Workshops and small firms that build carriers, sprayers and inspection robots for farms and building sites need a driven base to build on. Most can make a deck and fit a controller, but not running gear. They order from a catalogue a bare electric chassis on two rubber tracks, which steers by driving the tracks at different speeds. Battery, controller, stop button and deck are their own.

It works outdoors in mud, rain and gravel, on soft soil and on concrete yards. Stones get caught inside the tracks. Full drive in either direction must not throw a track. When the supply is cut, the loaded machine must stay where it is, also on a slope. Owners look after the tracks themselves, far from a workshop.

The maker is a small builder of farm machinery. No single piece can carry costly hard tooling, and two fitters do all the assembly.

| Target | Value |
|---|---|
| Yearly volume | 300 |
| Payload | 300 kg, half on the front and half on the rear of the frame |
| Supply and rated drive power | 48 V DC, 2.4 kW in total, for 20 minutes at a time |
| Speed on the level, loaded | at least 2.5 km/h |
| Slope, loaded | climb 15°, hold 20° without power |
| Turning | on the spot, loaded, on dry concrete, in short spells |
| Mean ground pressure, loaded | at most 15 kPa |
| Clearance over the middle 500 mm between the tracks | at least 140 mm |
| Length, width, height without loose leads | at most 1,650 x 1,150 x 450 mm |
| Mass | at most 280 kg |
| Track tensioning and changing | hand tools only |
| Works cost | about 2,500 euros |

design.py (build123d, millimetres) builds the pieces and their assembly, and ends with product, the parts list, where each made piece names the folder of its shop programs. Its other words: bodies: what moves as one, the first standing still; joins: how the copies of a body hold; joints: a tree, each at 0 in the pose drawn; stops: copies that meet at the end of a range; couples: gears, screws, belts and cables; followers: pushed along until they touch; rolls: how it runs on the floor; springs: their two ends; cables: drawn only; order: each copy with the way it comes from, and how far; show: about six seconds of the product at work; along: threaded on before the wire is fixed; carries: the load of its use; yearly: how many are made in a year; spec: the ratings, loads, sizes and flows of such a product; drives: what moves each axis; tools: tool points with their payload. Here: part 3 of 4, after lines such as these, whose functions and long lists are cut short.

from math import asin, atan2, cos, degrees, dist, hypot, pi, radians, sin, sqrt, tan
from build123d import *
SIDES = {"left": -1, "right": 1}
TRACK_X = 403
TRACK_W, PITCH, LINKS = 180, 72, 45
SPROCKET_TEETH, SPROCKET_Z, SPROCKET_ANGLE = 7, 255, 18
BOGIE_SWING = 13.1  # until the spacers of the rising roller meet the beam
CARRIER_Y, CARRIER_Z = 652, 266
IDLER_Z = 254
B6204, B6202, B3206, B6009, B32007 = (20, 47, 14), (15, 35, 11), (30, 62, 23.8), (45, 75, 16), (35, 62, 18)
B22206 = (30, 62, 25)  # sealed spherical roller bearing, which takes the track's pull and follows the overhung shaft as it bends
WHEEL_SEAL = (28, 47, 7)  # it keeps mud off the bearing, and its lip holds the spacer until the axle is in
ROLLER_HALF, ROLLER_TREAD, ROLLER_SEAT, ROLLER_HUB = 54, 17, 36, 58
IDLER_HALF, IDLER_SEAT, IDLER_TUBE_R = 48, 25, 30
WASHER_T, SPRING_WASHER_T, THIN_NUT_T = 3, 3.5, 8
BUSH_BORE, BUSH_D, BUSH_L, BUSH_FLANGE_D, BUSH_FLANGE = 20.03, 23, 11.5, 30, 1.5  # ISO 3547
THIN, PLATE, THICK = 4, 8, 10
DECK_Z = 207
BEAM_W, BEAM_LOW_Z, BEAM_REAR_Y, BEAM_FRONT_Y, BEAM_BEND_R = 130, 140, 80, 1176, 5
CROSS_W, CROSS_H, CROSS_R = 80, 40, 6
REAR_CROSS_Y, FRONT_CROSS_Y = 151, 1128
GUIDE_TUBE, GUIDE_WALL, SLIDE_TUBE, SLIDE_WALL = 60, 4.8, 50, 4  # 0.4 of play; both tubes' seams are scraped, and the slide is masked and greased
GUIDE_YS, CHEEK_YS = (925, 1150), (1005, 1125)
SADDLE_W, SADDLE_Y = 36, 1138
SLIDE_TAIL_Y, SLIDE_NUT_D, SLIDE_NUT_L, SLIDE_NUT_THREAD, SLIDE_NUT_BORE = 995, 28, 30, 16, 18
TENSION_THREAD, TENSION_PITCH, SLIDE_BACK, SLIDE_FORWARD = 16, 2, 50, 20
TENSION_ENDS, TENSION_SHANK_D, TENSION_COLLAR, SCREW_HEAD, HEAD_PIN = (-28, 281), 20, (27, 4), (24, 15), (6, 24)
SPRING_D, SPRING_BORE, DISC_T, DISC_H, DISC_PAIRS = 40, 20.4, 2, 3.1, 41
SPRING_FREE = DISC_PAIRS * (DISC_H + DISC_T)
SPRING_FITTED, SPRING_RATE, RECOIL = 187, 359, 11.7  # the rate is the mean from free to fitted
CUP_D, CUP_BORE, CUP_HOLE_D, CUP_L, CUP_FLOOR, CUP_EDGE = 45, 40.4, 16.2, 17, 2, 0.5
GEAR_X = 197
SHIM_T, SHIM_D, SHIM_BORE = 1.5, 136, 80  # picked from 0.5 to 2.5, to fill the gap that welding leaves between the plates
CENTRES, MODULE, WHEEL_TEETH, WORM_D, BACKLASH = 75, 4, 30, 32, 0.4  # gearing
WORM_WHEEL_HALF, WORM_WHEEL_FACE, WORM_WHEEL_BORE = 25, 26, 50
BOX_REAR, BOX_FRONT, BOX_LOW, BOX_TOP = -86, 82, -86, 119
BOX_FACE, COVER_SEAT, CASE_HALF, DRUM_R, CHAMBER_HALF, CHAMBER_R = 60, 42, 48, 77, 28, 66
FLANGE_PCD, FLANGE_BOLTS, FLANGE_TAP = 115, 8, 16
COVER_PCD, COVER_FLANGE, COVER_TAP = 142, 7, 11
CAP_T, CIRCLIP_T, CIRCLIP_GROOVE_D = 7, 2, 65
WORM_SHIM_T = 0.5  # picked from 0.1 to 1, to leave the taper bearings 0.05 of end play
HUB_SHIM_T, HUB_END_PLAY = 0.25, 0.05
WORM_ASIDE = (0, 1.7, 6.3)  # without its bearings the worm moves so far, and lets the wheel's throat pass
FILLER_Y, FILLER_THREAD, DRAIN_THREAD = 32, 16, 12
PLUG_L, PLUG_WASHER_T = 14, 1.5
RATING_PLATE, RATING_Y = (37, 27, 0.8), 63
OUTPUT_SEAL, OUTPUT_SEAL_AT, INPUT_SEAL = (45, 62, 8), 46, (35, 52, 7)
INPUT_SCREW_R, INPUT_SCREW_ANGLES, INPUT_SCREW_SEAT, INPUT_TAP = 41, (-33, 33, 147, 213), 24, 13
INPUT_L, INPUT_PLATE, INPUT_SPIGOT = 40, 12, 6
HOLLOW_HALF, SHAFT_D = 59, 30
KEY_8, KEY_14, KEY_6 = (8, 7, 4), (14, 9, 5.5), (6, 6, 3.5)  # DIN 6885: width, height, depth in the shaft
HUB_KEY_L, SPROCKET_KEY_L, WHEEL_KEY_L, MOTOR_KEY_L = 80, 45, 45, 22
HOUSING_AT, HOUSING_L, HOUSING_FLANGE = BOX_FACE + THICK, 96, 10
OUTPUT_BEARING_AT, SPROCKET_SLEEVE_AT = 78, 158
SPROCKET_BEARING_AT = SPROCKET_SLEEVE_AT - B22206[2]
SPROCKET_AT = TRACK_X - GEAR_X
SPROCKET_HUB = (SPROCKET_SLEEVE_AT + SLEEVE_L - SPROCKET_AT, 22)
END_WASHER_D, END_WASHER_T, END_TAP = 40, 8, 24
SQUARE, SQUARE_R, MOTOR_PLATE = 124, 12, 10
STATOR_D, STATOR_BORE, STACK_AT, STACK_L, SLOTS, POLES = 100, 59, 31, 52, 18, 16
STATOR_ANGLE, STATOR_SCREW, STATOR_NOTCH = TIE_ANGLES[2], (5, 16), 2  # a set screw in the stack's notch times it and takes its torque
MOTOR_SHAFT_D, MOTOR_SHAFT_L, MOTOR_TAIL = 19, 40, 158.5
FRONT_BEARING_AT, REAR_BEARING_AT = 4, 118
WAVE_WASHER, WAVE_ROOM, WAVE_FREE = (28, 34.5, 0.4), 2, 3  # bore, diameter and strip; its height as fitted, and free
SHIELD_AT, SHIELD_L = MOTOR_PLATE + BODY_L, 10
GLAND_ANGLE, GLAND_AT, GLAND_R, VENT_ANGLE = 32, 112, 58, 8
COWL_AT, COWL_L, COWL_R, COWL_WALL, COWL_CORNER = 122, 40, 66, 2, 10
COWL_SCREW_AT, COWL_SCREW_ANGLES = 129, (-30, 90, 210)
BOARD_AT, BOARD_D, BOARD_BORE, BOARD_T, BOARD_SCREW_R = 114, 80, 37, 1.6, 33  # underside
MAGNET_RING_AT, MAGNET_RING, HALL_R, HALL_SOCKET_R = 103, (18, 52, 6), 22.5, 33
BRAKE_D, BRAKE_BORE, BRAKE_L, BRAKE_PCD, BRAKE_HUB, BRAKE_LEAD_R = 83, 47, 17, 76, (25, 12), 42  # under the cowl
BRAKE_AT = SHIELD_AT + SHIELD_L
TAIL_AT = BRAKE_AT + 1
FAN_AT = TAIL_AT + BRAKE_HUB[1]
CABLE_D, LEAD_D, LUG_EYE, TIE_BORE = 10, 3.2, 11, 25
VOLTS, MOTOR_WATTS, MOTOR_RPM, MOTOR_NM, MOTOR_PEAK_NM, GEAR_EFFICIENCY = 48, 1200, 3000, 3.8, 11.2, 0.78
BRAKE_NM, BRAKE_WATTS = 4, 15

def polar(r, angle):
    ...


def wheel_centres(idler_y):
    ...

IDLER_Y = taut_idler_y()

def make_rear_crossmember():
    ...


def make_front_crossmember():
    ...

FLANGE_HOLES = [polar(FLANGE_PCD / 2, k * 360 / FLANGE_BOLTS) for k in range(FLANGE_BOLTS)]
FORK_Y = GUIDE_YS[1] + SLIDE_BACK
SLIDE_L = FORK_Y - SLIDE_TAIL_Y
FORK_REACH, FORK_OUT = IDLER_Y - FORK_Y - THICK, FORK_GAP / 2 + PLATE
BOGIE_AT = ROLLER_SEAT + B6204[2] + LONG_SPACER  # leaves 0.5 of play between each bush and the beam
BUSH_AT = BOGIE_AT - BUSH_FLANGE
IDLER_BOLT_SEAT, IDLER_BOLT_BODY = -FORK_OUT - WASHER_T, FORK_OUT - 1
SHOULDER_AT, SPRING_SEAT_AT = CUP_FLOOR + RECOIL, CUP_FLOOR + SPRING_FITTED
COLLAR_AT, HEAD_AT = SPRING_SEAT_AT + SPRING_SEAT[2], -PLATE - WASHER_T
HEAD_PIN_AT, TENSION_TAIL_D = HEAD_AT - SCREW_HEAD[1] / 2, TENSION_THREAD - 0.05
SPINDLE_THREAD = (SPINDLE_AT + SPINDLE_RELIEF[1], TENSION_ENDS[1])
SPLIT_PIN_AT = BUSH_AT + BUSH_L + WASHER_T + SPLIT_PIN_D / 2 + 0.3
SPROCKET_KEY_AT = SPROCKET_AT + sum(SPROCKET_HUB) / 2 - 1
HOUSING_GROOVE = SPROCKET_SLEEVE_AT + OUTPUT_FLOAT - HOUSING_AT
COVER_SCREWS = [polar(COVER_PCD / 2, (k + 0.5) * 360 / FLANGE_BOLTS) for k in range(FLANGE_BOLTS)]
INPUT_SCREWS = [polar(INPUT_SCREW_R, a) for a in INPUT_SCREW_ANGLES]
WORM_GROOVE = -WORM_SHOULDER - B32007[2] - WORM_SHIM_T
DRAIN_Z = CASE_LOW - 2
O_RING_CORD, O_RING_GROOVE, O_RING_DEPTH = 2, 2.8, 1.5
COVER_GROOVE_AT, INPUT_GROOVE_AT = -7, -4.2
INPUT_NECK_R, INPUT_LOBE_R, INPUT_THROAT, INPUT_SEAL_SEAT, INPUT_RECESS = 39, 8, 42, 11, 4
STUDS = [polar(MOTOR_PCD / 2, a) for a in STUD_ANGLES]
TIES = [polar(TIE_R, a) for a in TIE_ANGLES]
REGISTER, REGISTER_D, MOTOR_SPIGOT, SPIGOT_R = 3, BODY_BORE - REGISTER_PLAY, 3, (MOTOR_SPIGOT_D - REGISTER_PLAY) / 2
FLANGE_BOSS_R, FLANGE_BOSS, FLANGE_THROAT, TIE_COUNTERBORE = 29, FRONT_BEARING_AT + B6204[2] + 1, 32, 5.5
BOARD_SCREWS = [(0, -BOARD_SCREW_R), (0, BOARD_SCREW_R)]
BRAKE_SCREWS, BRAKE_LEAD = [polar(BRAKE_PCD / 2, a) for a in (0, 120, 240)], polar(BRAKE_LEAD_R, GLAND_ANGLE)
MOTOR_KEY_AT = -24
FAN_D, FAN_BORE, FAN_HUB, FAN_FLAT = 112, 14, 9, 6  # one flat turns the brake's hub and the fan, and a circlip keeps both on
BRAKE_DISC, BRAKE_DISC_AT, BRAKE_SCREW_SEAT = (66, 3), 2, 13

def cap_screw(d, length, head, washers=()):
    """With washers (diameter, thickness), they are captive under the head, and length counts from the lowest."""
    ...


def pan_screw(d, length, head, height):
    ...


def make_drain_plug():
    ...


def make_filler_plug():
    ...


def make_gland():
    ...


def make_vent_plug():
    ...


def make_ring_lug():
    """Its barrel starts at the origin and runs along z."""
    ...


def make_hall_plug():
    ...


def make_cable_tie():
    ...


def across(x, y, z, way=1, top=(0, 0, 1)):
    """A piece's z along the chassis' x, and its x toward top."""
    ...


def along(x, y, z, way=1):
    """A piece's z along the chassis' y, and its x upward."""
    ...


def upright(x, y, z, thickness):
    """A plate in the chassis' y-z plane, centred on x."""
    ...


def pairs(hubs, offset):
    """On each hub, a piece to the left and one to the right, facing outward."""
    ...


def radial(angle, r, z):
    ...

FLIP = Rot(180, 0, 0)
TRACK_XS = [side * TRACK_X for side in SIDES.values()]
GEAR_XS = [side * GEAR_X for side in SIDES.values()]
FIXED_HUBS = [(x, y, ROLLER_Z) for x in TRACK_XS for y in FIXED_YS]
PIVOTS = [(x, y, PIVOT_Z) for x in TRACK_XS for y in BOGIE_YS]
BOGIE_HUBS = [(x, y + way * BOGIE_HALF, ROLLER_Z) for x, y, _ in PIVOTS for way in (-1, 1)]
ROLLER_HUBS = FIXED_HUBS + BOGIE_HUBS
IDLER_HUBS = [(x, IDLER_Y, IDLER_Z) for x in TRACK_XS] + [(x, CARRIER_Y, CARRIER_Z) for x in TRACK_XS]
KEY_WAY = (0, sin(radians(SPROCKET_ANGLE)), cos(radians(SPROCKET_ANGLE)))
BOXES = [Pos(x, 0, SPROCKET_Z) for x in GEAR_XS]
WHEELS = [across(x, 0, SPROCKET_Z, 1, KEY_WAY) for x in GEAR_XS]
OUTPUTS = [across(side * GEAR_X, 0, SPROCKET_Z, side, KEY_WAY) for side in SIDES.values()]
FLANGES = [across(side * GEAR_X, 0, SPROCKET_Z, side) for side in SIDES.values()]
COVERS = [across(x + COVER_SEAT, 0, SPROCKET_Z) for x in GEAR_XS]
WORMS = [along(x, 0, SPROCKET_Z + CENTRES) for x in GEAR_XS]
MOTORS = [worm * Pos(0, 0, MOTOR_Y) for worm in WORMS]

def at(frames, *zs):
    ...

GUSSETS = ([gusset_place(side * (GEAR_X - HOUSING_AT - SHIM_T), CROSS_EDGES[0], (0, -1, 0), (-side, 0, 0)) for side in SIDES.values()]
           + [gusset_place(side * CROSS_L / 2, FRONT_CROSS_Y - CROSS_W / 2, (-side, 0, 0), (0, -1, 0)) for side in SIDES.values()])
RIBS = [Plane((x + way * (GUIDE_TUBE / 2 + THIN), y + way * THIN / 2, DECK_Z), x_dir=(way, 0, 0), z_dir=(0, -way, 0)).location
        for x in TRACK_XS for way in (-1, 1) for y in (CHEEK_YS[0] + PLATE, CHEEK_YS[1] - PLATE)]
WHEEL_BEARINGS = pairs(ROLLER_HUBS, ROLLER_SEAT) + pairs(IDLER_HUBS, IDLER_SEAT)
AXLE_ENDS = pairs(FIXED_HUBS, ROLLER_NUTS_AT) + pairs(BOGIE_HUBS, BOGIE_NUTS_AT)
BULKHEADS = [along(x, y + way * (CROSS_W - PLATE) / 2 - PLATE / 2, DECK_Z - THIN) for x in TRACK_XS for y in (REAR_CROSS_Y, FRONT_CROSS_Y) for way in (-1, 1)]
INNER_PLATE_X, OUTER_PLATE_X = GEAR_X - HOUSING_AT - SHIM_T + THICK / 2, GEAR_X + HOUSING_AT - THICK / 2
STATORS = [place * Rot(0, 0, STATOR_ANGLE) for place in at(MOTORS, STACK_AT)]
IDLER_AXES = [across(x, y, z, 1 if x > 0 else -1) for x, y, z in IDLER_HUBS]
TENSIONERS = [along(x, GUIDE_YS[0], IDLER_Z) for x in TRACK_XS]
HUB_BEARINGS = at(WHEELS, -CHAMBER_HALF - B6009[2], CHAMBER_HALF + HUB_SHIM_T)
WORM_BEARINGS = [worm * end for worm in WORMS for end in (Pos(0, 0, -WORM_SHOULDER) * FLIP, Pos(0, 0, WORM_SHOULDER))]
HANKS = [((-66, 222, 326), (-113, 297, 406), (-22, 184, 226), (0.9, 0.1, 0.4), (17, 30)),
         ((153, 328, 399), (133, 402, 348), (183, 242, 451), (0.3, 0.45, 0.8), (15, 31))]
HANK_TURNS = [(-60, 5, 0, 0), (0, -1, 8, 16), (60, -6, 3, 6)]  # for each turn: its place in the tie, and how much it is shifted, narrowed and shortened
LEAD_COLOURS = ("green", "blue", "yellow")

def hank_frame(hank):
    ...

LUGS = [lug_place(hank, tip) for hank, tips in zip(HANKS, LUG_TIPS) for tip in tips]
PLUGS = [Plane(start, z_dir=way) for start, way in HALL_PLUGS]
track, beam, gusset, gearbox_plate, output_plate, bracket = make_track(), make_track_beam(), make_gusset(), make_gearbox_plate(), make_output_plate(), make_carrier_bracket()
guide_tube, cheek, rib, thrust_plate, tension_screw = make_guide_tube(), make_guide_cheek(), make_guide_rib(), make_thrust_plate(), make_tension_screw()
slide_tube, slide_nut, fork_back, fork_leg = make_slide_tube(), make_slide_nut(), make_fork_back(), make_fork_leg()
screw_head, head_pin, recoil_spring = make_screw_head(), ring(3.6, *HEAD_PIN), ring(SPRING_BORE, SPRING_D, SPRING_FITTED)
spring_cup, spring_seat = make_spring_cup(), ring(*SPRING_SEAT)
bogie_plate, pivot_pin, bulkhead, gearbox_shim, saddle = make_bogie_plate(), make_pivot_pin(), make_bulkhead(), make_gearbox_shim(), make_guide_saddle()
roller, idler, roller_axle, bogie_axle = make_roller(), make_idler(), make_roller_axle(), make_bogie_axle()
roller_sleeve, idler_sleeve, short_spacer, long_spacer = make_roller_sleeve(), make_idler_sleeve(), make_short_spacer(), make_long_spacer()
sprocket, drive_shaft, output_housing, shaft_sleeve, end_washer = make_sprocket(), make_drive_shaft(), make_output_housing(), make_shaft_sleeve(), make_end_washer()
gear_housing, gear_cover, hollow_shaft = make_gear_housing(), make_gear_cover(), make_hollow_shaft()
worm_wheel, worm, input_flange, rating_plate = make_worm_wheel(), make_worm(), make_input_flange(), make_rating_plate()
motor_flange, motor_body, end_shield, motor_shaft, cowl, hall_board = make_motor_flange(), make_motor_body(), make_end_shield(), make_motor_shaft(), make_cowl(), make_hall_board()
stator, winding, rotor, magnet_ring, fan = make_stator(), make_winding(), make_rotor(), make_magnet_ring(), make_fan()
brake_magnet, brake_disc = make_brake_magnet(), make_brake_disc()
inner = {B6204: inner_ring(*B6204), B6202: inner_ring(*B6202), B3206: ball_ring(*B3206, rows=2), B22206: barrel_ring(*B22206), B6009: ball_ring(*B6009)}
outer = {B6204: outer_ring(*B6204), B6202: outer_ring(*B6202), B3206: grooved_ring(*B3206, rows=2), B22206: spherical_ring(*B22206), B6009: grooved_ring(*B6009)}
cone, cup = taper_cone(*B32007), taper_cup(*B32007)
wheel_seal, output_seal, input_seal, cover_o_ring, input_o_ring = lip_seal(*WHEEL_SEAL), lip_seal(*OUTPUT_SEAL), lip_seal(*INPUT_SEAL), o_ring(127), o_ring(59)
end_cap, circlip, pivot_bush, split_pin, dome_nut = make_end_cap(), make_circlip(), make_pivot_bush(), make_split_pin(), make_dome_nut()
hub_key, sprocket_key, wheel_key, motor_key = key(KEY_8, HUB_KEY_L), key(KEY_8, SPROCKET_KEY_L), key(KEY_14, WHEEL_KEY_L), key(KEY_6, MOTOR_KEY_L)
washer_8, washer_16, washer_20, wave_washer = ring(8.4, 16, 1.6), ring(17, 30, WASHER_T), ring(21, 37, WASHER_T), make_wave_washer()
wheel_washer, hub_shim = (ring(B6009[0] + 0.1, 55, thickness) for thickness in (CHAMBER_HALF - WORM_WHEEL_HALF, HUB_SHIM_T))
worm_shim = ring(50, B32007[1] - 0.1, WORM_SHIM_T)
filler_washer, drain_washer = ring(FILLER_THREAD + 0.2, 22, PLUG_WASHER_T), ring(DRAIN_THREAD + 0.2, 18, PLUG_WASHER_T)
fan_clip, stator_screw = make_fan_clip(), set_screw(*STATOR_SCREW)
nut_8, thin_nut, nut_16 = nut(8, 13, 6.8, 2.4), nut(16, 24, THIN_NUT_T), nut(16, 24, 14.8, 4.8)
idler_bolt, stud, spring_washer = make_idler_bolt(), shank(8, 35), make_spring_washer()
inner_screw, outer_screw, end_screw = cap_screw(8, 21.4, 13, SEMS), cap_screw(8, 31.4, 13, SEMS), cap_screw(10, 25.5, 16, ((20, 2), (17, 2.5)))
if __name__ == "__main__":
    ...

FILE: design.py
    cover_screw, input_screw, front_screw, rear_screw = cap_screw(6, 16, 10), cap_screw(6, 35, 10), cap_screw(5, 16, 8.5), cap_screw(5, 20, 8.5)
    brake_screw, cowl_screw, board_screw = cap_screw(4, 20, 7), pan_screw(4, 8, 8, 3.1), pan_screw(3, 8, 5.6, 2.4)
    filler_plug, drain_plug, vent_plug, gland = make_filler_plug(), make_drain_plug(), make_vent_plug(), make_gland()
    ring_lug, hall_plug, cable_tie = make_ring_lug(), make_hall_plug(), make_cable_tie()

    assembly = Compound(children=[
        *[Pos(x, 0, 0) * beam for x in TRACK_XS],  # Track beam
        Pos(0, REAR_CROSS_Y, DECK_Z - CROSS_H / 2) * make_rear_crossmember(),  # Rear crossmember-1
        Pos(0, FRONT_CROSS_Y, DECK_Z - CROSS_H / 2) * make_front_crossmember(),  # Front crossmember-1
        *[place * bulkhead for place in BULKHEADS],  # Bulkhead
        *[place * gusset for place in GUSSETS],  # Gusset
        *[upright(side * INNER_PLATE_X, 0, SPROCKET_Z, THICK) * gearbox_plate for side in SIDES.values()],  # Gearbox plate
        *[upright(side * OUTER_PLATE_X, 0, SPROCKET_Z, THICK) * output_plate for side in SIDES.values()],  # Output plate
        *[place * gearbox_shim for place in at(FLANGES, -BOX_FACE - SHIM_T)],  # Gearbox shim
        *[upright(x + way * (FORK_OUT - PLATE / 2), CARRIER_Y, CARRIER_Z, PLATE) * bracket for x in TRACK_XS for way in (-1, 1)],  # Carrier bracket
        *[Pos(x, sum(GUIDE_YS) / 2, IDLER_Z) * Rot(0, 0, 90) * guide_tube for x in TRACK_XS],  # Guide tube
        *[upright(x + way * (GUIDE_TUBE + THIN) / 2, CHEEK_YS[0], DECK_Z, THIN) * cheek for x in TRACK_XS for way in (-1, 1)],  # Guide cheek
        *[place * rib for place in RIBS],  # Guide rib
        *[along(x, SADDLE_Y, DECK_Z) * saddle for x in TRACK_XS],  # Guide saddle
        *[along(x, GUIDE_YS[0], IDLER_Z, -1) * thrust_plate for x in TRACK_XS],  # Thrust plate
        *[place * tension_screw for place in TENSIONERS],  # Tension screw
        *[place * spring_cup for place in TENSIONERS],  # Spring cup
        *[place * recoil_spring for place in at(TENSIONERS, CUP_FLOOR)],  # Recoil spring
        *[place * spring_seat for place in at(TENSIONERS, SPRING_SEAT_AT)],  # Spring seat
        *[place * washer_16 for place in at(TENSIONERS, HEAD_AT)],  # Head washer
        *[place * Rot(0, 0, 90) * screw_head for place in at(TENSIONERS, HEAD_AT - SCREW_HEAD[1])],  # Screw head
        *[place * radial(0, -HEAD_PIN[1] / 2, HEAD_PIN_AT) * head_pin for place in TENSIONERS],  # Head pin
        *[Pos(x, FORK_Y - SLIDE_L / 2, IDLER_Z) * Rot(0, 0, 90) * slide_tube for x in TRACK_XS],  # Slide tube
        *[along(x, FORK_Y - SLIDE_NUT_L, IDLER_Z) * slide_nut for x in TRACK_XS],  # Slide nut
        *[along(x, FORK_Y, IDLER_Z) * fork_back for x in TRACK_XS],  # Fork back
        *[upright(x + way * (FORK_OUT - PLATE / 2), IDLER_Y, IDLER_Z, PLATE) * fork_leg for x in TRACK_XS for way in (-1, 1)],  # Fork leg
        *[across(*hub) * roller for hub in ROLLER_HUBS],  # Roller
        *[across(*hub) * idler for hub in IDLER_HUBS],  # Idler
        *[place * inner[B6204] for place in WHEEL_BEARINGS],  # Wheel bearing inner
        *[place * outer[B6204] for place in WHEEL_BEARINGS],  # Wheel bearing outer
        *[place * wheel_seal for place in pairs(ROLLER_HUBS, ROLLER_HUB - WHEEL_SEAL[2]) + pairs(IDLER_HUBS, IDLER_HALF - WHEEL_SEAL[2])],  # Wheel seal
        *[across(x - ROLLER_SEAT, y, z) * roller_sleeve for x, y, z in ROLLER_HUBS],  # Roller sleeve
        *[across(x - IDLER_SEAT, y, z) * idler_sleeve for x, y, z in IDLER_HUBS],  # Idler sleeve
        *[place * short_spacer for place in pairs(FIXED_HUBS, ROLLER_SEAT + B6204[2]) + pairs(IDLER_HUBS, IDLER_SEAT + B6204[2])],  # Short spacer
        *[place * long_spacer for place in pairs(BOGIE_HUBS, ROLLER_SEAT + B6204[2])],  # Long spacer
        *[across(*hub) * roller_axle for hub in FIXED_HUBS],  # Roller axle
        *[across(*hub, 1, (0, 1, 0)) * bogie_axle for hub in BOGIE_HUBS],  # Bogie axle
        *[place * washer_16 for place in pairs(FIXED_HUBS, BEAM_W / 2) + pairs(BOGIE_HUBS, BOGIE_AT + PLATE)],  # Axle washer
        *[place * thin_nut for place in pairs(FIXED_HUBS, BEAM_W / 2 + WASHER_T)],  # Axle nut
        *[place * spring_washer for place in AXLE_ENDS],  # Spring washer
        *[place * dome_nut for place in at(AXLE_ENDS, SPRING_WASHER_T)],  # Dome nut
        *[upright(x + way * (BOGIE_AT + PLATE / 2), y, z, PLATE) * bogie_plate for x, y, z in PIVOTS for way in (-1, 1)],  # Bogie plate
        *[place * pivot_bush for place in pairs(PIVOTS, BUSH_AT)],  # Pivot bush
        *[across(*pivot, 1, (0, 1, 0)) * pivot_pin for pivot in PIVOTS],  # Pivot pin
        *[place * washer_20 for place in pairs(PIVOTS, BUSH_AT + BUSH_L)],  # Pivot washer

        *[across(x + way * SPLIT_PIN_AT, y, z, way, (0, 1, 0)) * split_pin for x, y, z in PIVOTS for way in (-1, 1)],  # Split pin
        *[place * idler_bolt for place in IDLER_AXES],  # Idler bolt
        *[place * washer_20 for place in at(IDLER_AXES, IDLER_BOLT_SEAT)],  # Bolt washer
        *[place * washer_16 for place in at(IDLER_AXES, FORK_OUT)],  # Idler washer
        *[place * nut_16 for place in at(IDLER_AXES, FORK_OUT + WASHER_T)],  # Idler nut
        *[Pos(x, 0, 0) * track for x in TRACK_XS],  # Track
        *[place * sprocket for place in at(OUTPUTS, SPROCKET_AT)],  # Sprocket
        *[place * drive_shaft for place in OUTPUTS],  # Drive shaft
        *[place * Pos(SHAFT_D / 2 - KEY_8[2], 0, 0) * hub_key for place in OUTPUTS],  # Hub key
        *[place * Pos(SHAFT_D / 2 - KEY_8[2], 0, SPROCKET_KEY_AT) * sprocket_key for place in OUTPUTS],  # Sprocket key
        *[place * output_housing for place in at(FLANGES, HOUSING_AT)],  # Output housing
        *[place * inner[B3206] for place in at(OUTPUTS, OUTPUT_BEARING_AT)],  # Output bearing inner
        *[place * outer[B3206] for place in at(OUTPUTS, OUTPUT_BEARING_AT)],  # Output bearing outer
        *[place * inner[B22206] for place in at(OUTPUTS, SPROCKET_BEARING_AT)],  # Sprocket bearing inner
        *[place * outer[B22206] for place in at(OUTPUTS, SPROCKET_BEARING_AT)],  # Sprocket bearing outer
        *[place * circlip for place in at(FLANGES, HOUSING_AT + HOUSING_GROOVE) + at(WORMS, WORM_GROOVE - CIRCLIP_T)],  # Circlip
        *[place * shaft_sleeve for place in at(OUTPUTS, HOLLOW_HALF, SPROCKET_SLEEVE_AT)],  # Shaft sleeve
        *[place * end_washer for place in at(OUTPUTS, -HOLLOW_HALF - END_WASHER_T, SPROCKET_AT + SPROCKET_HUB[1])],  # End washer
        *[place * end * end_screw for place in OUTPUTS for end in (Pos(0, 0, -HOLLOW_HALF - END_WASHER_T) * FLIP, Pos(0, 0, SPROCKET_AT + SPROCKET_HUB[1] + END_WASHER_T))],  # End screw
        *[place * Pos(x, y, -HOUSING_AT - SHIM_T) * FLIP * inner_screw for place in FLANGES for x, y in FLANGE_HOLES],  # Inner screw
        *[place * Pos(x, y, HOUSING_AT + HOUSING_FLANGE) * outer_screw for place in FLANGES for x, y in FLANGE_HOLES],  # Outer screw
        *[place * gear_housing for place in BOXES],  # Gear housing
        *[place * gear_cover for place in COVERS],  # Gear cover
        *[place * cover_o_ring for place in at(COVERS, COVER_GROOVE_AT + O_RING_GROOVE / 2)],  # Cover O-ring
        *[place * Pos(x, y, COVER_FLANGE) * cover_screw for place in COVERS for x, y in COVER_SCREWS],  # Cover screw
        *[place * hollow_shaft for place in WHEELS],  # Hollow shaft
        *[place * Rot(0, 0, 180) * worm_wheel for place in WHEELS],  # Worm wheel
        *[place * Rot(0, 0, 180) * Pos(WORM_WHEEL_BORE / 2 - KEY_14[2], 0, 0) * wheel_key for place in WHEELS],  # Wheel key
        *[place * wheel_washer for place in at(WHEELS, -CHAMBER_HALF)],  # Wheel washer
        *[place * hub_shim for place in at(WHEELS, CHAMBER_HALF)],  # Hub shim
        *[place * inner[B6009] for place in HUB_BEARINGS],  # Hub bearing inner
        *[place * outer[B6009] for place in HUB_BEARINGS],  # Hub bearing outer
        *[place * output_seal for place in pairs([(x, 0, SPROCKET_Z) for x in GEAR_XS], OUTPUT_SEAL_AT)],  # Output seal
        *[place * worm for place in WORMS],  # Worm
        *[place * cone for place in WORM_BEARINGS],  # Worm bearing inner
        *[place * cup for place in WORM_BEARINGS],  # Worm bearing outer
        *[place * worm_shim for place in at(WORMS, WORM_GROOVE)],  # Worm shim
        *[place * end_cap for place in at(WORMS, BOX_REAR)],  # End cap
        *[place * input_flange for place in at(WORMS, BOX_FRONT)],  # Input flange
        *[place * input_o_ring for place in at(WORMS, BOX_FRONT + INPUT_GROOVE_AT + O_RING_GROOVE / 2)],  # Input O-ring
        *[place * input_seal for place in at(WORMS, BOX_FRONT + INPUT_SEAL_SEAT - INPUT_SEAL[2])],  # Input seal
        *[place * Pos(x, y, BOX_FRONT + INPUT_SCREW_SEAT) * input_screw for place in WORMS for x, y in INPUT_SCREWS],  # Input screw
        *[place * Pos(0, FILLER_Y, BOX_TOP) * filler_washer for place in BOXES],  # Filler washer
        *[place * Pos(0, FILLER_Y, BOX_TOP + PLUG_WASHER_T) * filler_plug for place in BOXES],  # Filler plug
        *[place * Pos(0, 0, DRAIN_Z) * FLIP * drain_washer for place in BOXES],  # Drain washer
        *[place * Pos(0, 0, DRAIN_Z - PLUG_WASHER_T) * FLIP * drain_plug for place in BOXES],  # Drain plug
        *[place * Pos(0, RATING_Y, BOX_TOP) * rating_plate for place in BOXES],  # Rating plate
        *[place * motor_flange for place in MOTORS],  # Motor flange
        *[place * motor_body for place in at(MOTORS, MOTOR_PLATE)],  # Motor body
        *[place * stator for place in STATORS],  # Stator
        *[place * winding for place in STATORS],  # Winding
        *[place * radial(0, STATOR_D / 2 - STATOR_NOTCH + STATOR_SCREW[1], STACK_L / 2) * stator_screw for place in STATORS],  # Stator screw
        *[place * motor_shaft for place in MOTORS],  # Motor shaft
        *[place * Pos(MOTOR_SHAFT_D / 2 - KEY_6[2], 0, MOTOR_KEY_AT) * motor_key for place in MOTORS],  # Motor key
        *[place * rotor for place in at(MOTORS, STACK_AT)],  # Rotor
        *[place * magnet_ring for place in at(MOTORS, MAGNET_RING_AT)],  # Magnet ring
        *[place * inner[B6204] for place in at(MOTORS, FRONT_BEARING_AT)],  # Front bearing inner
        *[place * outer[B6204] for place in at(MOTORS, FRONT_BEARING_AT)],  # Front bearing outer
        *[place * inner[B6202] for place in at(MOTORS, REAR_BEARING_AT)],  # Rear bearing inner
        *[place * outer[B6202] for place in at(MOTORS, REAR_BEARING_AT)],  # Rear bearing outer
        *[place * wave_washer for place in at(MOTORS, REAR_BEARING_AT + B6202[2])],  # Wave washer
        *[place * end_shield for place in at(MOTORS, SHIELD_AT)],  # End shield
        *[place * FLIP * hall_board for place in at(MOTORS, BOARD_AT)],  # Hall board
        *[place * Pos(x, y, BOARD_AT - BOARD_T) * FLIP * board_screw for place in MOTORS for x, y in BOARD_SCREWS],  # Board screw
        *[place * Pos(x, y, TIE_COUNTERBORE) * FLIP * front_screw for place in MOTORS for x, y in TIES],  # Flange screw
        *[place * Pos(x, y, SHIELD_AT + SHIELD_L) * rear_screw for place in MOTORS for x, y in TIES],  # Shield screw
        *[place * brake_magnet for place in at(MOTORS, BRAKE_AT)],  # Brake magnet
        *[place * brake_disc for place in at(MOTORS, TAIL_AT)],  # Brake disc
        *[place * Pos(x, y, BRAKE_AT + BRAKE_SCREW_SEAT) * brake_screw for place in MOTORS for x, y in BRAKE_SCREWS],  # Brake screw
        *[place * fan for place in at(MOTORS, FAN_AT)],  # Fan
        *[place * fan_clip for place in at(MOTORS, FAN_AT + FAN_HUB + 0.05)],  # Fan clip
        *[place * cowl for place in at(MOTORS, COWL_AT)],  # Cowl
        *[place * radial(a, COWL_R + COWL_WALL - 0.04, COWL_SCREW_AT) * cowl_screw for place in MOTORS for a in COWL_SCREW_ANGLES],  # Cowl screw
        *[place * radial(GLAND_ANGLE, GLAND_R, GLAND_AT) * Rot(0, 0, 90) * gland for place in MOTORS],  # Gland
        *[place * radial(VENT_ANGLE, GLAND_R, GLAND_AT) * vent_plug for place in MOTORS],  # Vent plug
        *[place * Pos(x, y, MOTOR_PLATE - 1) * stud for place in MOTORS for x, y in STUDS],  # Motor stud
        *[place * Pos(x, y, -INPUT_PLATE) * FLIP * washer_8 for place in MOTORS for x, y in STUDS],  # Motor washer
        *[place * Pos(x, y, -INPUT_PLATE - 1.6) * FLIP * nut_8 for place in MOTORS for x, y in STUDS],  # Motor nut
        *[place.location * ring_lug for place in LUGS],  # Ring lug
        *[place.location * hall_plug for place in PLUGS],  # Hall plug
        *[hank_frame(hank).location * cable_tie for hank in HANKS],  # Cable tie
    ])

# ================================================================ product
def copy(name, k):
    return f"{name}-{k + 1}"


def nth(name, k, each):
    """The copies of a piece that belong to the k-th of several like groups."""
    return [copy(name, k * each + i) for i in range(each)]


def put(copies, way, travel, **more):
    return {"put": [copies] if isinstance(copies, str) else copies, "from": list(way), "travel": travel, **more}


def first(name):
    return {"put": [name]}


def made(folder, material, finish):
    return {"folder": folder, "material": material, "finish": finish}


def bought(name, finish, material, grams, **more):
    return {"bought": name, "finish": finish, "material": material, "grams": grams, **more}


def male(d, pitch, z0, z1):
    return [{"male": True, "d": d, "pitch": pitch, "from": [0, 0, z0], "to": [0, 0, z1]}]


def xyz(v):
    return [round(c, 3) for c in Vector(v)]


UP, DOWN, LEFT, RIGHT, AHEAD, BACK = (0, 0, 1), (0, 0, -1), (-1, 0, 0), (1, 0, 0), (0, 1, 0), (0, -1, 0)
S235, S355, C45, IRON, A356 = "mild steel S235", "structural steel S355", "steel C45", "cast iron", "aluminium A356"
GREY, BLACK, BLUE, ZINC, BRIGHT = "#3b3e46 paint", "#202124 paint", "#1f5fc4 paint", "zinc steel", "aluminium"
MOTOR_SET = f"frameless brushless motor {VOLTS} V {MOTOR_WATTS} W, {SLOTS} slots, {POLES} poles, with an NTC thermistor in its winding"
BRAKE = f"spring-applied brake {VOLTS} V {BRAKE_WATTS} W, {BRAKE_NM} N m, {BRAKE_D} x {BRAKE_L}, bore {FAN_BORE} with a flat"

# Tightened to 90 N m (M16), which the spacers bear, and to 30 (M10) and 22 (M8).
# Screws and studs that have no spring washer or nylon insert go in with thread locker.
pieces = {
    "Track beam": made("track_beam", S355, GREY),
    "Rear crossmember": made("rear_crossmember", S355, GREY),
    "Front crossmember": made("front_crossmember", S355, GREY),
    "Bulkhead": made("bulkhead", S235, GREY),
    "Gusset": made("gusset", S235, GREY),
    "Gearbox plate": made("gearbox_plate", S235, GREY),
    "Output plate": made("output_plate", S235, GREY),
    "Gearbox shim": made("gearbox_shim", "steel DC01", ZINC),
    "Carrier bracket": made("carrier_bracket", S235, GREY),
    "Guide tube": made("guide_tube", S355, GREY),
    "Guide cheek": made("guide_cheek", S235, GREY),
    "Guide rib": made("guide_rib", S235, GREY),
    "Guide saddle": made("guide_saddle", S235, GREY),
    "Thrust plate": made("thrust_plate", S235, GREY),
    "Tension screw": {**made("tension_screw", C45, ZINC), "threads": male(TENSION_THREAD, TENSION_PITCH, *SPINDLE_THREAD)},
    "Screw head": made("screw_head", C45, ZINC),
    "Slide tube": made("slide_tube", S355, GREY),
    "Slide nut": {**made("slide_nut", S235, GREY), "threads": [{"male": False, "d": TENSION_THREAD, "pitch": TENSION_PITCH, "from": [0, 0, 0], "to": [0, 0, SLIDE_NUT_THREAD]}]},
    "Fork back": made("fork_back", S355, GREY),
    "Fork leg": made("fork_leg", S235, GREY),
    "Bogie plate": made("bogie_plate", S355, GREY),
    "Pivot pin": made("pivot_pin", C45, ZINC),
    "Roller": made("roller", IRON, BLACK),
    "Idler": made("idler", IRON, BLACK),
    "Roller axle": made("roller_axle", C45, ZINC),
    "Bogie axle": made("bogie_axle", C45, ZINC),
    "Idler bolt": made("idler_bolt", C45, ZINC),
    "Roller sleeve": made("roller_sleeve", S235, ZINC),
    "Idler sleeve": made("idler_sleeve", S235, ZINC),
    "Short spacer": made("short_spacer", S235, ZINC),
    "Long spacer": made("long_spacer", S235, ZINC),
    "Sprocket": made("sprocket", "ductile iron", BLACK),
    "Drive shaft": made("drive_shaft", "alloy steel 42CrMo4", "blackened steel"),
    "Output housing": made("output_housing", "ductile iron", GREY),
    "Shaft sleeve": made("shaft_sleeve", C45, ZINC),
    "End washer": made("end_washer", C45, "blackened steel"),
    "Gear housing": made("gear_housing", IRON, BLUE),
    "Gear cover": made("gear_cover", IRON, BLUE),
    "Hollow shaft": made("hollow_shaft", C45, "blackened steel"),
    "Input flange": made("input_flange", A356, BRIGHT),
    "Rating plate": made("rating_plate", "aluminium 5052-H32", "#2b2b28 paint"),
    "Motor flange": {**made("motor_flange", A356, BRIGHT), "threads": [{"male": False, "d": 8, "pitch": 1.25, "from": [x, y, 0], "to": [x, y, MOTOR_PLATE]} for x, y in STUDS]},
    "Motor body": made("motor_body", "aluminium 6063-T6", BRIGHT),
    "End shield": made("end_shield", A356, BRIGHT),
    "Motor shaft": made("motor_shaft", C45, "blackened steel"),
    "Cowl": made("cowl", "PA6-GF30", "black plastic"),
    "Hall board": made("hall_board", "FR4", "green"),
    "Spring cup": made("spring_cup", C45, ZINC),
    "Track": bought(f"rubber track {TRACK_W} x {PITCH} x {LINKS}, an endless belt with steel cords and forged cores", "#2c2c2d rubber", "rubber", 690 * LINKS),
    "Worm": bought(f"ground worm shaft of a matched size 075 set, {WHEEL_TEETH} to 1, bore {MOTOR_SHAFT_D}", "steel", "case-hardening steel 16MnCr5", 1090),
    "Worm wheel": bought(f"throated CuSn12 worm wheel of a matched size 075 set, {WHEEL_TEETH} teeth", "bronze", "phosphor bronze", 2500),
    "Recoil spring": bought(f"stack of {2 * DISC_PAIRS} disc springs DIN 2093 {SPRING_D} x {SPRING_BORE} x {DISC_T}, each {DISC_H} high, as {DISC_PAIRS} nested pairs in series, "
                            f"{SPRING_RATE} N/mm, {SPRING_FREE:g} long when free", "blackened steel", "spring steel", 1200),
    "Brake magnet": bought(BRAKE, "blackened steel", S235, 400),
    "Brake disc": bought(BRAKE, "steel", C45, 70),
    "Stator": bought(MOTOR_SET, "steel", "electrical steel M270-35A", 1270),
    "Winding": bought(MOTOR_SET, "copper", "copper", 700),
    "Rotor": bought(MOTOR_SET, "steel", "electrical steel M270-35A", 730),
    "Magnet ring": bought(f"bonded ferrite sensor ring 18 x 52 x 6, {POLES} poles", "dark grey plastic", "PA6", 36),
    "Fan": bought(f"motor cooling impeller {FAN_D}, bore {FAN_BORE} with a flat", "white plastic", "PP", 18),
    "Wheel bearing inner": bought("sealed ball bearing 6204-2RS", "steel", "bearing steel 100Cr6", 36),
    "Wheel bearing outer": bought("sealed ball bearing 6204-2RS", "steel", "bearing steel 100Cr6", 72),
    "Front bearing inner": {"bought": "BEARING 6204"},
    "Front bearing outer": {"bought": "BEARING 6204"},
    "Rear bearing inner": {"bought": "BEARING 6202"},
    "Rear bearing outer": {"bought": "BEARING 6202"},
    "Output bearing inner": bought("sealed double-row angular contact ball bearing 3206-2RS", "steel", "bearing steel 100Cr6", 165),
    "Output bearing outer": bought("sealed double-row angular contact ball bearing 3206-2RS", "steel", "bearing steel 100Cr6", 125),
    "Sprocket bearing inner": bought("sealed spherical roller bearing 22206-2RS (BS2-2206), 30 x 62 x 25", "steel", "bearing steel 100Cr6", 205),
    "Sprocket bearing outer": bought("sealed spherical roller bearing 22206-2RS (BS2-2206), 30 x 62 x 25", "steel", "bearing steel 100Cr6", 135),
    "Hub bearing inner": bought("ball bearing 6009", "steel", "bearing steel 100Cr6", 140),
    "Hub bearing outer": bought("ball bearing 6009", "steel", "bearing steel 100Cr6", 105),
    "Worm bearing inner": bought("taper roller bearing 32007", "steel", "bearing steel 100Cr6", 145),
    "Worm bearing outer": bought("taper roller bearing 32007", "steel", "bearing steel 100Cr6", 80),
    "Wave washer": bought(f"wave spring washer 28 x 34.5 x 0.4, {WAVE_FREE} high when free", "blackened steel", "spring steel", 1, flexible=True),
    "Fan clip": bought("circlip DIN 471 14 x 1", "blackened steel", "spring steel", 0.6, flexible=True),
    "Wheel washer": bought("pack of shim rings DIN 988 45 x 55 x 3", "steel", "steel DC01", 18),
    "Hub shim": bought(f"shim ring DIN 988 45 x 55 x {HUB_SHIM_T}", "steel", "steel DC01", 1.5),
    "Worm shim": bought(f"shim ring DIN 988 50 x 62 x {WORM_SHIM_T}", "steel", "steel DC01", 4),
    "Filler washer": bought("sealing washer DIN 7603 16 x 22 x 1.5", "copper", "copper", 2.3),
    "Drain washer": bought("sealing washer DIN 7603 12 x 18 x 1.5", "copper", "copper", 1.8),
    "Wheel seal": bought("shaft lip seal 28 x 47 x 7 with dust lip", "black rubber", "rubber NBR", 12),
    "Output seal": bought("shaft lip seal 45 x 62 x 8", "black rubber", "rubber NBR", 18),
    "Input seal": bought("shaft lip seal 35 x 52 x 7", "black rubber", "rubber NBR", 13),
    "End cap": bought("end cover seal 62 x 7", "#3d3d40 rubber", "rubber NBR", 24),
    "Cover O-ring": {"bought": "ORING 127x2"},
    "Input O-ring": {"bought": "ORING 59x2"},
    "Circlip": bought("circlip DIN 472 62 x 2", "blackened steel", "spring steel", 11, flexible=True),
    "Pivot bush": bought(f"flanged wrapped bush ISO 3547 20 x {BUSH_D} x {BUSH_L}, bronze and PTFE, runs dry", "bronze", "phosphor bronze", 15),
    "Split pin": bought("split pin ISO 1234 4 x 45", ZINC, S235, 5, set=True),
    "Hub key": bought(f"parallel key DIN 6885 8 x 7 x {HUB_KEY_L}", "steel", C45, 34),
    "Sprocket key": bought(f"parallel key DIN 6885 8 x 7 x {SPROCKET_KEY_L}", "steel", C45, 19),
    "Wheel key": bought(f"parallel key DIN 6885 14 x 9 x {WHEEL_KEY_L}", "steel", C45, 42),
    "Motor key": bought(f"parallel key DIN 6885 6 x 6 x {MOTOR_KEY_L}", "steel", C45, 6),
    "Spring washer": bought("spring washer DIN 127 M16", ZINC, "spring steel", 9),
    "Head pin": bought(f"spring pin ISO 8752 {HEAD_PIN[0]} x {HEAD_PIN[1]}", "blackened steel", "spring steel", 3),
    "Head washer": {"bought": "ISO7089 M16"},
    "Spring seat": bought("hardened thrust washer AS 2035, 20 x 35 x 1", "steel", "spring steel", 5),
    "Axle nut": {"bought": "ISO4035 M16"},
    "Dome nut": {"bought": "DIN1587 M16"},
    "Axle washer": {"bought": "ISO7089 M16"},
    "Pivot washer": {"bought": "ISO7089 M20"},
    "Bolt washer": {"bought": "ISO7089 M20"},
    "Idler washer": {"bought": "ISO7089 M16"},
    "Idler nut": {"bought": "ISO7040 M16"},
    "End screw": bought("socket cap screw M10 x 30 with captive spring and flat washers", ZINC, "bolt steel 23MnB4", 36, threads=male(10, 1.5, 0, -25.5)),
    "Inner screw": bought("socket cap screw M8 x 25 with captive spring and flat washers", ZINC, "bolt steel 23MnB4", 19, threads=male(8, 1.25, 0, -21.4)),
    "Outer screw": bought("socket cap screw M8 x 35 with captive spring and flat washers", ZINC, "bolt steel 23MnB4", 23, threads=male(8, 1.25, 0, -31.4)),
    "Stator screw": {"bought": "ISO4026 M5x16"},
    "Cover screw": {"bought": "ISO4762 M6x16", "finish": ZINC},
    "Input screw": {"bought": "ISO4762 M6x35", "finish": ZINC},
    "Flange screw": {"bought": "ISO4762 M5x16", "finish": ZINC},
    "Shield screw": {"bought": "ISO4762 M5x20", "finish": ZINC},
    "Brake screw": {"bought": "ISO4762 M4x20"},
    "Cowl screw": {"bought": "ISO7045 M4x8", "finish": "brass"},
    "Board screw": {"bought": "ISO7045 M3x8"},
    "Motor stud": {"bought": "ROD M8x35"},
    "Motor washer": {"bought": "ISO7089 M8"},
    "Motor nut": {"bought": "ISO7040 M8"},
    "Filler plug": bought("breather and filler plug M16 x 1.5", ZINC, S235, 38, threads=male(FILLER_THREAD, 1.5, 0, -PLUG_L)),
    "Drain plug": bought("drain plug M12 x 1.5 with collar", ZINC, S235, 22, threads=male(DRAIN_THREAD, 1.5, 0, -PLUG_L)),
    "Vent plug": bought("membrane vent plug M12 x 1.5", "#1e78e6 plastic", "PA6", 2, threads=male(12, 1.5, 0, -8)),
    "Gland": {"bought": "GLAND M16", "finish": "black plastic"},
    "Ring lug": bought("ring cable lug 4 to 6 mm2, M6", "tin", "copper", 1.6),
    "Hall plug": bought("nine-way keyed plug, 2.8 mm blades", "white plastic", "PA6", 6),
    "Cable tie": bought("cable tie 3.6 x 150", "white plastic", "PA6", 1),
}

bodies, joints, joins, couples, stops, springs, followers, drives, order = {"frame": []}, [], [], [], [], [], [], [], []
RATIO = WHEEL_TEETH


def slide(name, on, copies, at, travel):
    bodies[name] = copies
    joints.append({"name": name, "type": "slide", "on": on, "moves": name, "at": list(at), "axis": list(AHEAD), "range": travel})


def hinge(name, on, copies, at, axis=LEFT, **more):
    bodies[name] = copies
    joints.append({"name": name, "type": "hinge", "on": on, "moves": name, "at": list(at), "axis": list(axis), **more})


# The frame is MIG-welded in a jig, and powder-coated as one. Ears, brackets and forks are set on dummies 0.5 longer than
# their wheels' spacers, so that each wheel slips in; its nuts then draw them in. Weld fills the groove between each
# crossmember's top and the beam's bend.
for s in range(len(SIDES)):
    joins += [[copy("Track beam", s), bulkhead_k, "weld"] for bulkhead_k in nth("Bulkhead", s, 4)]
    order.append({"group": f"beam {s + 1}", "steps": [first(copy("Track beam", s)), put(nth("Bulkhead", s, 4), DOWN, 140)]})
order += [first("Rear crossmember-1"), put("@beam 1", LEFT, 20), put("@beam 2", RIGHT, 20), put("Front crossmember-1", UP, 60)]
for s in range(len(SIDES)):
    beam_s, guide_s, plates, cheeks = copy("Track beam", s), copy("Guide tube", s), [copy("Gearbox plate", s), copy("Output plate", s)], nth("Guide cheek", s, 2)
    joins += [[beam_s, other, "weld"] for other in ["Rear crossmember-1", "Front crossmember-1", copy("Gusset", 2 + s), *nth("Carrier bracket", s, 2), *cheeks, *nth("Guide rib", s, 4), copy("Guide saddle", s)]]
    joins += [["Rear crossmember-1", other, "weld"] for other in [*plates, copy("Gusset", s)]]
    joins += [[plates[0], copy("Gusset", s), "weld"], ["Front crossmember-1", copy("Gusset", 2 + s), "weld"]]
    joins += [[guide_s, other, "weld"] for other in [*cheeks, copy("Thrust plate", s), copy("Guide saddle", s)]]
    joins += [[cheeks[k // 2], rib_k, "weld"] for k, rib_k in enumerate(nth("Guide rib", s, 4))]
    order += [put(plates, UP, 60), put([copy("Gusset", s), copy("Gusset", 2 + s)], UP, 30), put(nth("Carrier bracket", s, 2), UP, 20), put(cheeks, UP, 20), put(copy("Guide saddle", s), UP, 20),
              put(guide_s, UP, 40), put(nth("Guide rib", s, 4), UP, 60), put(copy("Thrust plate", s), BACK, 20)]
    joins += [[copy("Fork back", s), other, "weld"] for other in [copy("Slide nut", s), copy("Slide tube", s), *nth("Fork leg", s, 2)]]
    order += [{"group": f"slide {s + 1}", "steps": [first(copy("Fork back", s)), put(copy("Slide nut", s), BACK, 20), put(copy("Slide tube", s), BACK, 110), put(nth("Fork leg", s, 2), AHEAD, 20)]}]


def both_ends(copies, travel):
    return [put(copies[0], LEFT, travel), put(copies[1], RIGHT, travel)]


def wheel(k, wheel_copy, sleeve, spacers):
    """Presses the k-th wheel's bearings and greased seals in. Gives what turns with it, and what its axle clamps."""
    inners, outers, seals = (nth(name, k, 2) for name in ("Wheel bearing inner", "Wheel bearing outer", "Wheel seal"))
    joins.extend([wheel_copy, ring_k, "press"] for ring_k in outers + seals)
    order.append({"group": f"wheel {k + 1}", "steps": [first(wheel_copy), put([inners[0], outers[0]], LEFT, 25), put(sleeve, RIGHT, 100), put([inners[1], outers[1]], RIGHT, 25),
                                                       *both_ends(seals, 15), *both_ends(spacers, 15)]})
    return [wheel_copy, *outers, *seals], [*inners, sleeve, *spacers]

for s, (side, sign) in enumerate(SIDES.items()):
    track_s, out, inward = copy("Track", s), (sign, 0, 0), (-sign, 0, 0)
    sprocket_joint, slide_joint, screw_joint, recoil_joint, worm_joint = (f"{side} {name}" for name in ("sprocket", "tensioner", "tension screw", "recoil", "motor"))

    def one(name):
        return copy(name, s)

    def two(name):
        return nth(name, s, 2)

    def run_on_track(name, wheel_copy):
        couples.append({"follows": name, "drive": sprocket_joint, "between": [copy("Sprocket", s), wheel_copy], "belt": track_s})

    # fixed rollers
    for k, end in zip((2 * s, 2 * s + 1), ("rear", "front")):
        turning, _ = wheel(k, copy("Roller", k), copy("Roller sleeve", k), nth("Short spacer", k, 2))
        hinge(f"{side} {end} roller", "frame", turning, FIXED_HUBS[k])
        run_on_track(f"{side} {end} roller", turning[0])
        order += [put(f"@wheel {k + 1}", DOWN, 100), put(copy("Roller axle", k), out, 200), *both_ends(nth("Axle washer", k, 2), 35), *both_ends(nth("Axle nut", k, 2), 35),
                  *both_ends(nth("Spring washer", k, 2), 25), *both_ends(nth("Dome nut", k, 2), 25)]

    # bogies
    for b, end in zip((2 * s, 2 * s + 1), ("rear", "front")):
        name, plates, bushes = f"{side} {end} bogie", nth("Bogie plate", b, 2), nth("Pivot bush", b, 2)
        hinge(name, "frame", plates + bushes, PIVOTS[b], range=[-BOGIE_SWING, BOGIE_SWING], holds_by="load")
        joins += [[plate_k, bush_k, "press"] for plate_k, bush_k in zip(plates, bushes)]
        ks, steps = [len(FIXED_HUBS) + 2 * b + i for i in (0, 1)], [first(plates[0]), put(bushes[0], RIGHT, 15)]
        for i, k in enumerate(ks):
            turning, clamped = wheel(k, copy("Roller", k), copy("Roller sleeve", k), nth("Long spacer", 2 * b + i, 2))
            bodies[name] += [*clamped, copy("Bogie axle", 2 * b + i), *nth("Axle washer", k, 2), *nth("Spring washer", k, 2), *nth("Dome nut", k, 2)]
            hinge(f"{name} roller {i + 1}", name, turning, ROLLER_HUBS[k])
            run_on_track(f"{name} roller {i + 1}", turning[0])
            stops.append({"joint": name, "at": BOGIE_SWING * (1 - 2 * i), "between": [clamped[-1], copy("Track beam", s)]})
            steps += [put(copy("Bogie axle", 2 * b + i), RIGHT, 35), put(f"@wheel {k + 1}", RIGHT, 175)]
        order.append({"group": f"bogie plate {b + 1}", "steps": [first(plates[1]), put(bushes[1], LEFT, 15)]})
        steps.append(put(f"@bogie plate {b + 1}", RIGHT, 35))
        for k in ks:
            steps += both_ends(nth("Axle washer", k, 2), 25) + both_ends(nth("Spring washer", k, 2), 25) + both_ends(nth("Dome nut", k, 2), 25)
        order += [{"group": f"bogie {b + 1}", "steps": steps}, put(f"@bogie {b + 1}", DOWN, 100), put(copy("Pivot pin", b), out, 200), *both_ends(nth("Pivot washer", b, 2), 25), put(nth("Split pin", b, 2), BACK, 50)]

    # Tensioner, idler and carrier roller. Thread and spring seat are greased, and the screw takes 20 N m; the spring's friction and
    # the thread keep its setting. The spring presses the idler into the track, so a screw that is wound on past taut only draws the
    # spring together. With the track off the slide screws right out
    thrust = Vector(sign * TRACK_X, GUIDE_YS[0], IDLER_Z)
    slide(recoil_joint, "frame", [one("Head washer")], thrust, [-RECOIL, 0])
    hinge(screw_joint, recoil_joint, [*map(one, ("Tension screw", "Spring seat", "Screw head", "Head pin"))], thrust, BACK,
          range=[-360 * SLIDE_BACK / TENSION_PITCH, 360 * SLIDE_FORWARD / TENSION_PITCH], holds_by=[one("Screw head"), one("Head washer")])
    slide(slide_joint, recoil_joint, [*map(one, ("Slide tube", "Slide nut", "Fork back")), *two("Fork leg")], (thrust.X, GUIDE_YS[1], IDLER_Z), [-SLIDE_BACK, SLIDE_FORWARD])
    couples.append({"follows": slide_joint, "drive": screw_joint, "ratio": TENSION_PITCH / 360, "between": [one("Slide nut"), one("Tension screw")]})
    springs.append({"copy": one("Recoil spring"), "from": ["frame", xyz(thrust + Vector(AHEAD) * CUP_FLOOR)], "to": [screw_joint, xyz(thrust + Vector(AHEAD) * SPRING_SEAT_AT)]})
    followers.append({"joint": recoil_joint, "between": [one("Idler"), track_s], "toward": 1})
    stops += [{"joint": slide_joint, "at": -SLIDE_BACK, "between": [one("Fork back"), one("Guide tube")]}, {"joint": recoil_joint, "at": 0, "between": [one("Head washer"), one("Thrust plate")]},
              {"joint": recoil_joint, "at": -RECOIL, "between": [one("Tension screw"), one("Spring cup")]}]
    joins.append([one("Screw head"), one("Head pin"), "press"])
    order += [{"group": f"spring {s + 1}", "steps": [first(one("Tension screw")), put(one("Spring seat"), BACK, 230), put(one("Recoil spring"), BACK, 230), put(one("Spring cup"), BACK, 50)]},
              put(f"@spring {s + 1}", AHEAD, 260), put(one("Head washer"), BACK, 25), put(one("Screw head"), BACK, 25), put(one("Head pin"), UP, 30), put(f"@slide {s + 1}", AHEAD, 200)]
    for i, name, on, way in ((s, f"{side} idler", slide_joint, AHEAD), (2 + s, f"{side} carrier roller", "frame", UP)):
        k = len(ROLLER_HUBS) + i
        turning, clamped = wheel(k, copy("Idler", i), copy("Idler sleeve", i), nth("Short spacer", len(FIXED_HUBS) + i, 2))
        hinge(name, on, turning, IDLER_HUBS[i])
        run_on_track(name, turning[0])
        fixings = [copy(each, i) for each in ("Bolt washer", "Idler bolt", "Idler washer", "Idler nut")]
        bodies[on] += clamped + fixings
        order += [put(f"@wheel {k + 1}", way, 100), put(fixings[0], inward, 10), put(fixings[1], inward, 155), put(fixings[2], out, 35), put(fixings[3], out, 35)]

    # The gearbox holds 0.6 litres of polyglycol oil, ISO VG 320.
    def bearing(name, k):
        return [copy(f"{name} bearing inner", k), copy(f"{name} bearing outer", k)]

    hinge(sprocket_joint, "frame", [*map(one, ("Sprocket", "Drive shaft", "Hub key", "Sprocket key", "Hollow shaft", "Worm wheel", "Wheel key", "Wheel washer", "Hub shim")),
                                    one("Output bearing inner"), one("Sprocket bearing inner"), *two("Hub bearing inner"), *two("Shaft sleeve"), *two("End washer"), *two("End screw")], (sign * TRACK_X, 0, SPROCKET_Z))
    hinge(worm_joint, "frame", [*map(one, ("Worm", "Motor shaft", "Motor key", "Rotor", "Magnet ring", "Brake disc", "Fan", "Fan clip", "Front bearing inner", "Rear bearing inner")), *two("Worm bearing inner")],
          (sign * GEAR_X, 0, SPROCKET_Z + CENTRES), AHEAD)
    couples.append({"follows": worm_joint, "drive": sprocket_joint, "ratio": -RATIO, "between": [one("Worm"), one("Worm wheel")]})
    drives.append({"joint": sprocket_joint, "by": [one("Stator"), one("Rotor")], "rated": round(MOTOR_NM * RATIO * GEAR_EFFICIENCY), "peak": round(MOTOR_PEAK_NM * RATIO * GEAR_EFFICIENCY),
                   "speed": 6 * MOTOR_RPM / RATIO, "brake": True})
    presses = [("Hollow shaft", [one("Worm wheel"), *two("Hub bearing inner")]), ("Worm", two("Worm bearing inner")), ("Drive shaft", [one("Output bearing inner"), one("Sprocket bearing inner")]),
               ("Gear housing", [one("End cap"), two("Output seal")[0]]), ("Gear cover", [two("Output seal")[1]]), ("Input flange", [one("Input seal")]), ("Motor body", [one("Stator")]),
               ("Motor shaft", [*map(one, ("Rotor", "Front bearing inner", "Rear bearing inner"))])]
    joins += [[one(host), guest, "press"] for host, guests in presses for guest in guests]
    joins += [[one("Output housing"), one("Circlip"), "snap"], [one("Gear housing"), copy("Circlip", 2 + s), "snap"], [one("Gear housing"), one("Rating plate"), "glue"],
              [one("Motor shaft"), one("Fan clip"), "snap"], [one("Motor shaft"), one("Magnet ring"), "glue"]]  # a jig times the ring to the rotor's poles
    key_way = Vector(KEY_WAY)
    order += [
        {"group": f"worm wheel {s + 1}", "steps": [first(one("Hollow shaft")), put(one("Wheel key"), xyz(-key_way), 15), put(one("Worm wheel"), LEFT, 90), put(one("Wheel washer"), LEFT, 50),
                                                  put(bearing("Hub", 2 * s), LEFT, 35), put(one("Hub shim"), RIGHT, 35), put(bearing("Hub", 2 * s + 1), RIGHT, 35)]},
        {"group": f"cover {s + 1}", "steps": [first(one("Gear cover")), put(one("Cover O-ring"), LEFT, 15)]},
        {"group": f"input {s + 1}", "steps": [first(one("Input flange")), put(one("Input seal"), BACK, 25), put(one("Input O-ring"), BACK, 10)]},
        {"group": f"gearbox {s + 1}", "steps": [
            first(one("Gear housing")), put(one("Worm"), AHEAD, 170), put(f"@worm wheel {s + 1}", RIGHT, 125, aside={one("Worm"): list(WORM_ASIDE)}),
            put(bearing("Worm", 2 * s + 1), AHEAD, 60), put(bearing("Worm", 2 * s), BACK, 35), put(one("Worm shim"), BACK, 15), put(copy("Circlip", 2 + s), BACK, 15), put(one("End cap"), BACK, 15),
            put(f"@input {s + 1}", AHEAD, 45), put(nth("Input screw", s, 4), AHEAD, 60),
            put(f"@cover {s + 1}", RIGHT, 40), put(nth("Cover screw", s, FLANGE_BOLTS), RIGHT, 25), *both_ends(two("Output seal"), 20),
            put(one("Drain washer"), DOWN, 10), put(one("Drain plug"), DOWN, 25), put(one("Filler washer"), UP, 10), put(one("Filler plug"), UP, 20), put(one("Rating plate"), UP, 10)]},
        put(f"@gearbox {s + 1}", UP, 220)]

    # The output housing's pilot takes the gearbox up, and the outer screws draw both flat onto the output plate. Only then is the gap
    # at the inner plate shimmed.
    order += [
        {"group": f"drive shaft {s + 1}", "steps": [first(one("Drive shaft")), put(bearing("Output", s), inward, 160), put(bearing("Sprocket", s), out, 100)]},
        {"group": f"output {s + 1}", "steps": [first(one("Output housing")), put(f"@drive shaft {s + 1}", out, 230), put(one("Circlip"), out, 70), put(two("Shaft sleeve")[0], inward, 140),
                                              put(two("Shaft sleeve")[1], out, 70), put(one("Hub key"), xyz(key_way), 15), put(one("Sprocket key"), xyz(key_way), 15)]},
        put(f"@output {s + 1}", out, 140), put(nth("Outer screw", s, FLANGE_BOLTS), out, 40), put(one("Gearbox shim"), DOWN, 160), put(nth("Inner screw", s, FLANGE_BOLTS), inward, 30),
        put(one("Sprocket"), out, 55),
        {"put": [two("End washer")[0]], "path": [[-sign * 40, 0, 0], [0, -150, 0]]}, {"put": [two("End screw")[0]], "path": [[-sign * 60, 0, 0], [0, -150, 0]]},
        put(two("End washer")[1], out, 15), put(two("End screw")[1], out, 35)]

    # motor
    def outward(angle):
        return [round(sin(radians(angle)), 4), 0, round(cos(radians(angle)), 4)]

    order += [
        {"group": f"rotor {s + 1}", "steps": [first(one("Motor shaft")), put(one("Rotor"), AHEAD, 135), put(one("Magnet ring"), AHEAD, 60), put(bearing("Front", s), BACK, 65), put(bearing("Rear", s), AHEAD, 45)]},
        {"group": f"end shield {s + 1}", "steps": [first(one("End shield")), put(one("Wave washer"), BACK, 35), put(one("Hall board"), BACK, 20), put(two("Board screw"), BACK, 25)]},
        {"group": f"motor {s + 1}", "steps": [
            first(one("Motor body")), put([one("Stator"), one("Winding")], AHEAD, 115), put(one("Stator screw"), outward(STATOR_ANGLE), 25),
            put(one("Gland"), outward(GLAND_ANGLE), 15), put(one("Vent plug"), outward(VENT_ANGLE), 15),
            put(one("Motor flange"), BACK, 15), put(nth("Flange screw", s, 4), BACK, 25), put(f"@rotor {s + 1}", AHEAD, 170),
            put(f"@end shield {s + 1}", AHEAD, 60), put(nth("Shield screw", s, 4), AHEAD, 45), put([one("Brake magnet"), one("Brake disc")], AHEAD, 30), put(nth("Brake screw", s, 3), AHEAD, 35),
            put(one("Fan"), AHEAD, 25), put(one("Fan clip"), AHEAD, 10), put(one("Cowl"), AHEAD, 45),
            *[put(screw_k, outward(a), 15) for screw_k, a in zip(nth("Cowl screw", s, 3), COWL_SCREW_ANGLES)], put(nth("Motor stud", s, 4), BACK, 15), put(one("Motor key"), UP, 10)]},
        put(f"@motor {s + 1}", AHEAD, 50),
        *[{"put": [nth(name, s, 4)[k]], "path": [[0, -15, 0], [28 if x > 0 else -28, 0, 0], [0, 0, 160]]} for name in ("Motor washer", "Motor nut") for k, (_, x) in enumerate(STUDS)],
        {"put": [track_s], "in_place": "wound"},  # it is endless: hooked over sprocket and rollers, and levered over the idler while that is drawn back
        put(nth("Ring lug", s, 3), UP, 40), put(one("Hall plug"), UP, 40), {"put": [one("Cable tie")], "in_place": "tied"}]


def point(place, way):
    return ["frame", xyz(place), xyz(Vector(way).normalized())]


def motor_cables(s):
    """From the winding, its thermistor, the Hall board and the brake through the gland, round the hank, to the lugs and the plug."""
    hank, motor, lugs = HANKS[s], Plane(MOTORS[s]), LUGS[3 * s:3 * s + 3]
    frame, tie = hank_frame(hank), Vector(hank[0])
    place = lambda r, angle, z: motor.from_local_coords((*polar(r, angle), z))
    out = place(1, GLAND_ANGLE, 0) - motor.origin
    inside, mouth = place(STATOR_D / 2, GLAND_ANGLE, GLAND_AT), place(GLAND_R + 26, GLAND_ANGLE, GLAND_AT)
    far, near = Vector(hank[1]), Vector(hank[2])
    path = [point(inside, out), point(mouth, out)]
    for turn, (angle, shift, narrower, shorter) in enumerate(HANK_TURNS):
        beside, above = polar(CABLE_D - 1, angle)
        for way, end, half in ((1, near, hank[4][1] - narrower), (-1, far, hank[4][0] - narrower / 2)):
            run, wide = (end - tie).normalized(), frame.x_dir * way
            tip = end + frame.y_dir * above + frame.x_dir * shift * (1 if way > 0 else -2) - run * shorter
            path.append(point(tie + frame.y_dir * above + wide * beside, -frame.z_dir * way))
            if turn < len(HANK_TURNS) - 1 or way > 0:
                path += [point(tip - (run - wide) * half, run), point(tip, -wide), point(tip - (run + wide) * half, -run)]
    split = Vector(path[-1][1]) + frame.z_dir * 12
    path.append(point(split, frame.z_dir))
    lead = lambda end, d, finish: {"d": d, "finish": finish, "through": [point(split, frame.z_dir), point(end.origin, end.z_dir)]}
    sleeve = lambda lug: {"d": 5.6, "finish": "black plastic", "through": [point(lug.origin - lug.z_dir * 16, lug.z_dir), point(lug.origin, lug.z_dir)]}
    to_gland = lambda d, colour, *points: {"d": d, "finish": f"{colour} plastic", "through": [*points, point(inside, out)]}
    coil_top = STACK_AT + STACK_L + 14
    phases = [to_gland(LEAD_D, colour, point(place(39, GLAND_ANGLE + 10 * (k - 1), coil_top), AHEAD)) for k, colour in enumerate(LEAD_COLOURS)]
    thermistor = to_gland(1.6, "white", point(place(40, GLAND_ANGLE + 25, coil_top), AHEAD))
    hall = to_gland(2.2, "black", point(place(HALL_SOCKET_R, 0, BOARD_AT - BOARD_T), BACK), point(place(38, 20, GLAND_AT - 8), place(1, 70, 0) - motor.origin))
    brake = to_gland(2, "red", *(point(place(BRAKE_LEAD_R, GLAND_ANGLE, z), BACK) for z in (BRAKE_AT + BRAKE_L - 4, SHIELD_AT - REGISTER)))
    return [{"d": CABLE_D, "finish": "#f2601f rubber", "through": path}, *phases, thermistor, hall, brake, lead(PLUGS[s], LEAD_D, "black plastic"),
            *[lead(lug, LEAD_D, f"{colour} plastic") for lug, colour in zip(lugs, LEAD_COLOURS)], *map(sleeve, lugs)]


def travel(left, right):
    """Turns of the two sprockets, and how far they carry the chassis."""
    return {"left sprocket": 360 * left, "right sprocket": 360 * right, "roll": (left + right) / 2 * SPROCKET_TEETH * PITCH}


def pull_on(k, ahead, behind):
    """The track's pull on its k-th wheel, from the tensions of the run that leaves it forward and of the one that comes to it."""
    centres = [Vector(0, y, z) for y, z in wheel_centres(IDLER_Y)]
    force = (centres[k + 1] - centres[k]).normalized() * ahead + (centres[k - 1] - centres[k]).normalized() * behind
    return {"newtons": round(force.length), "way": xyz(force.normalized())}
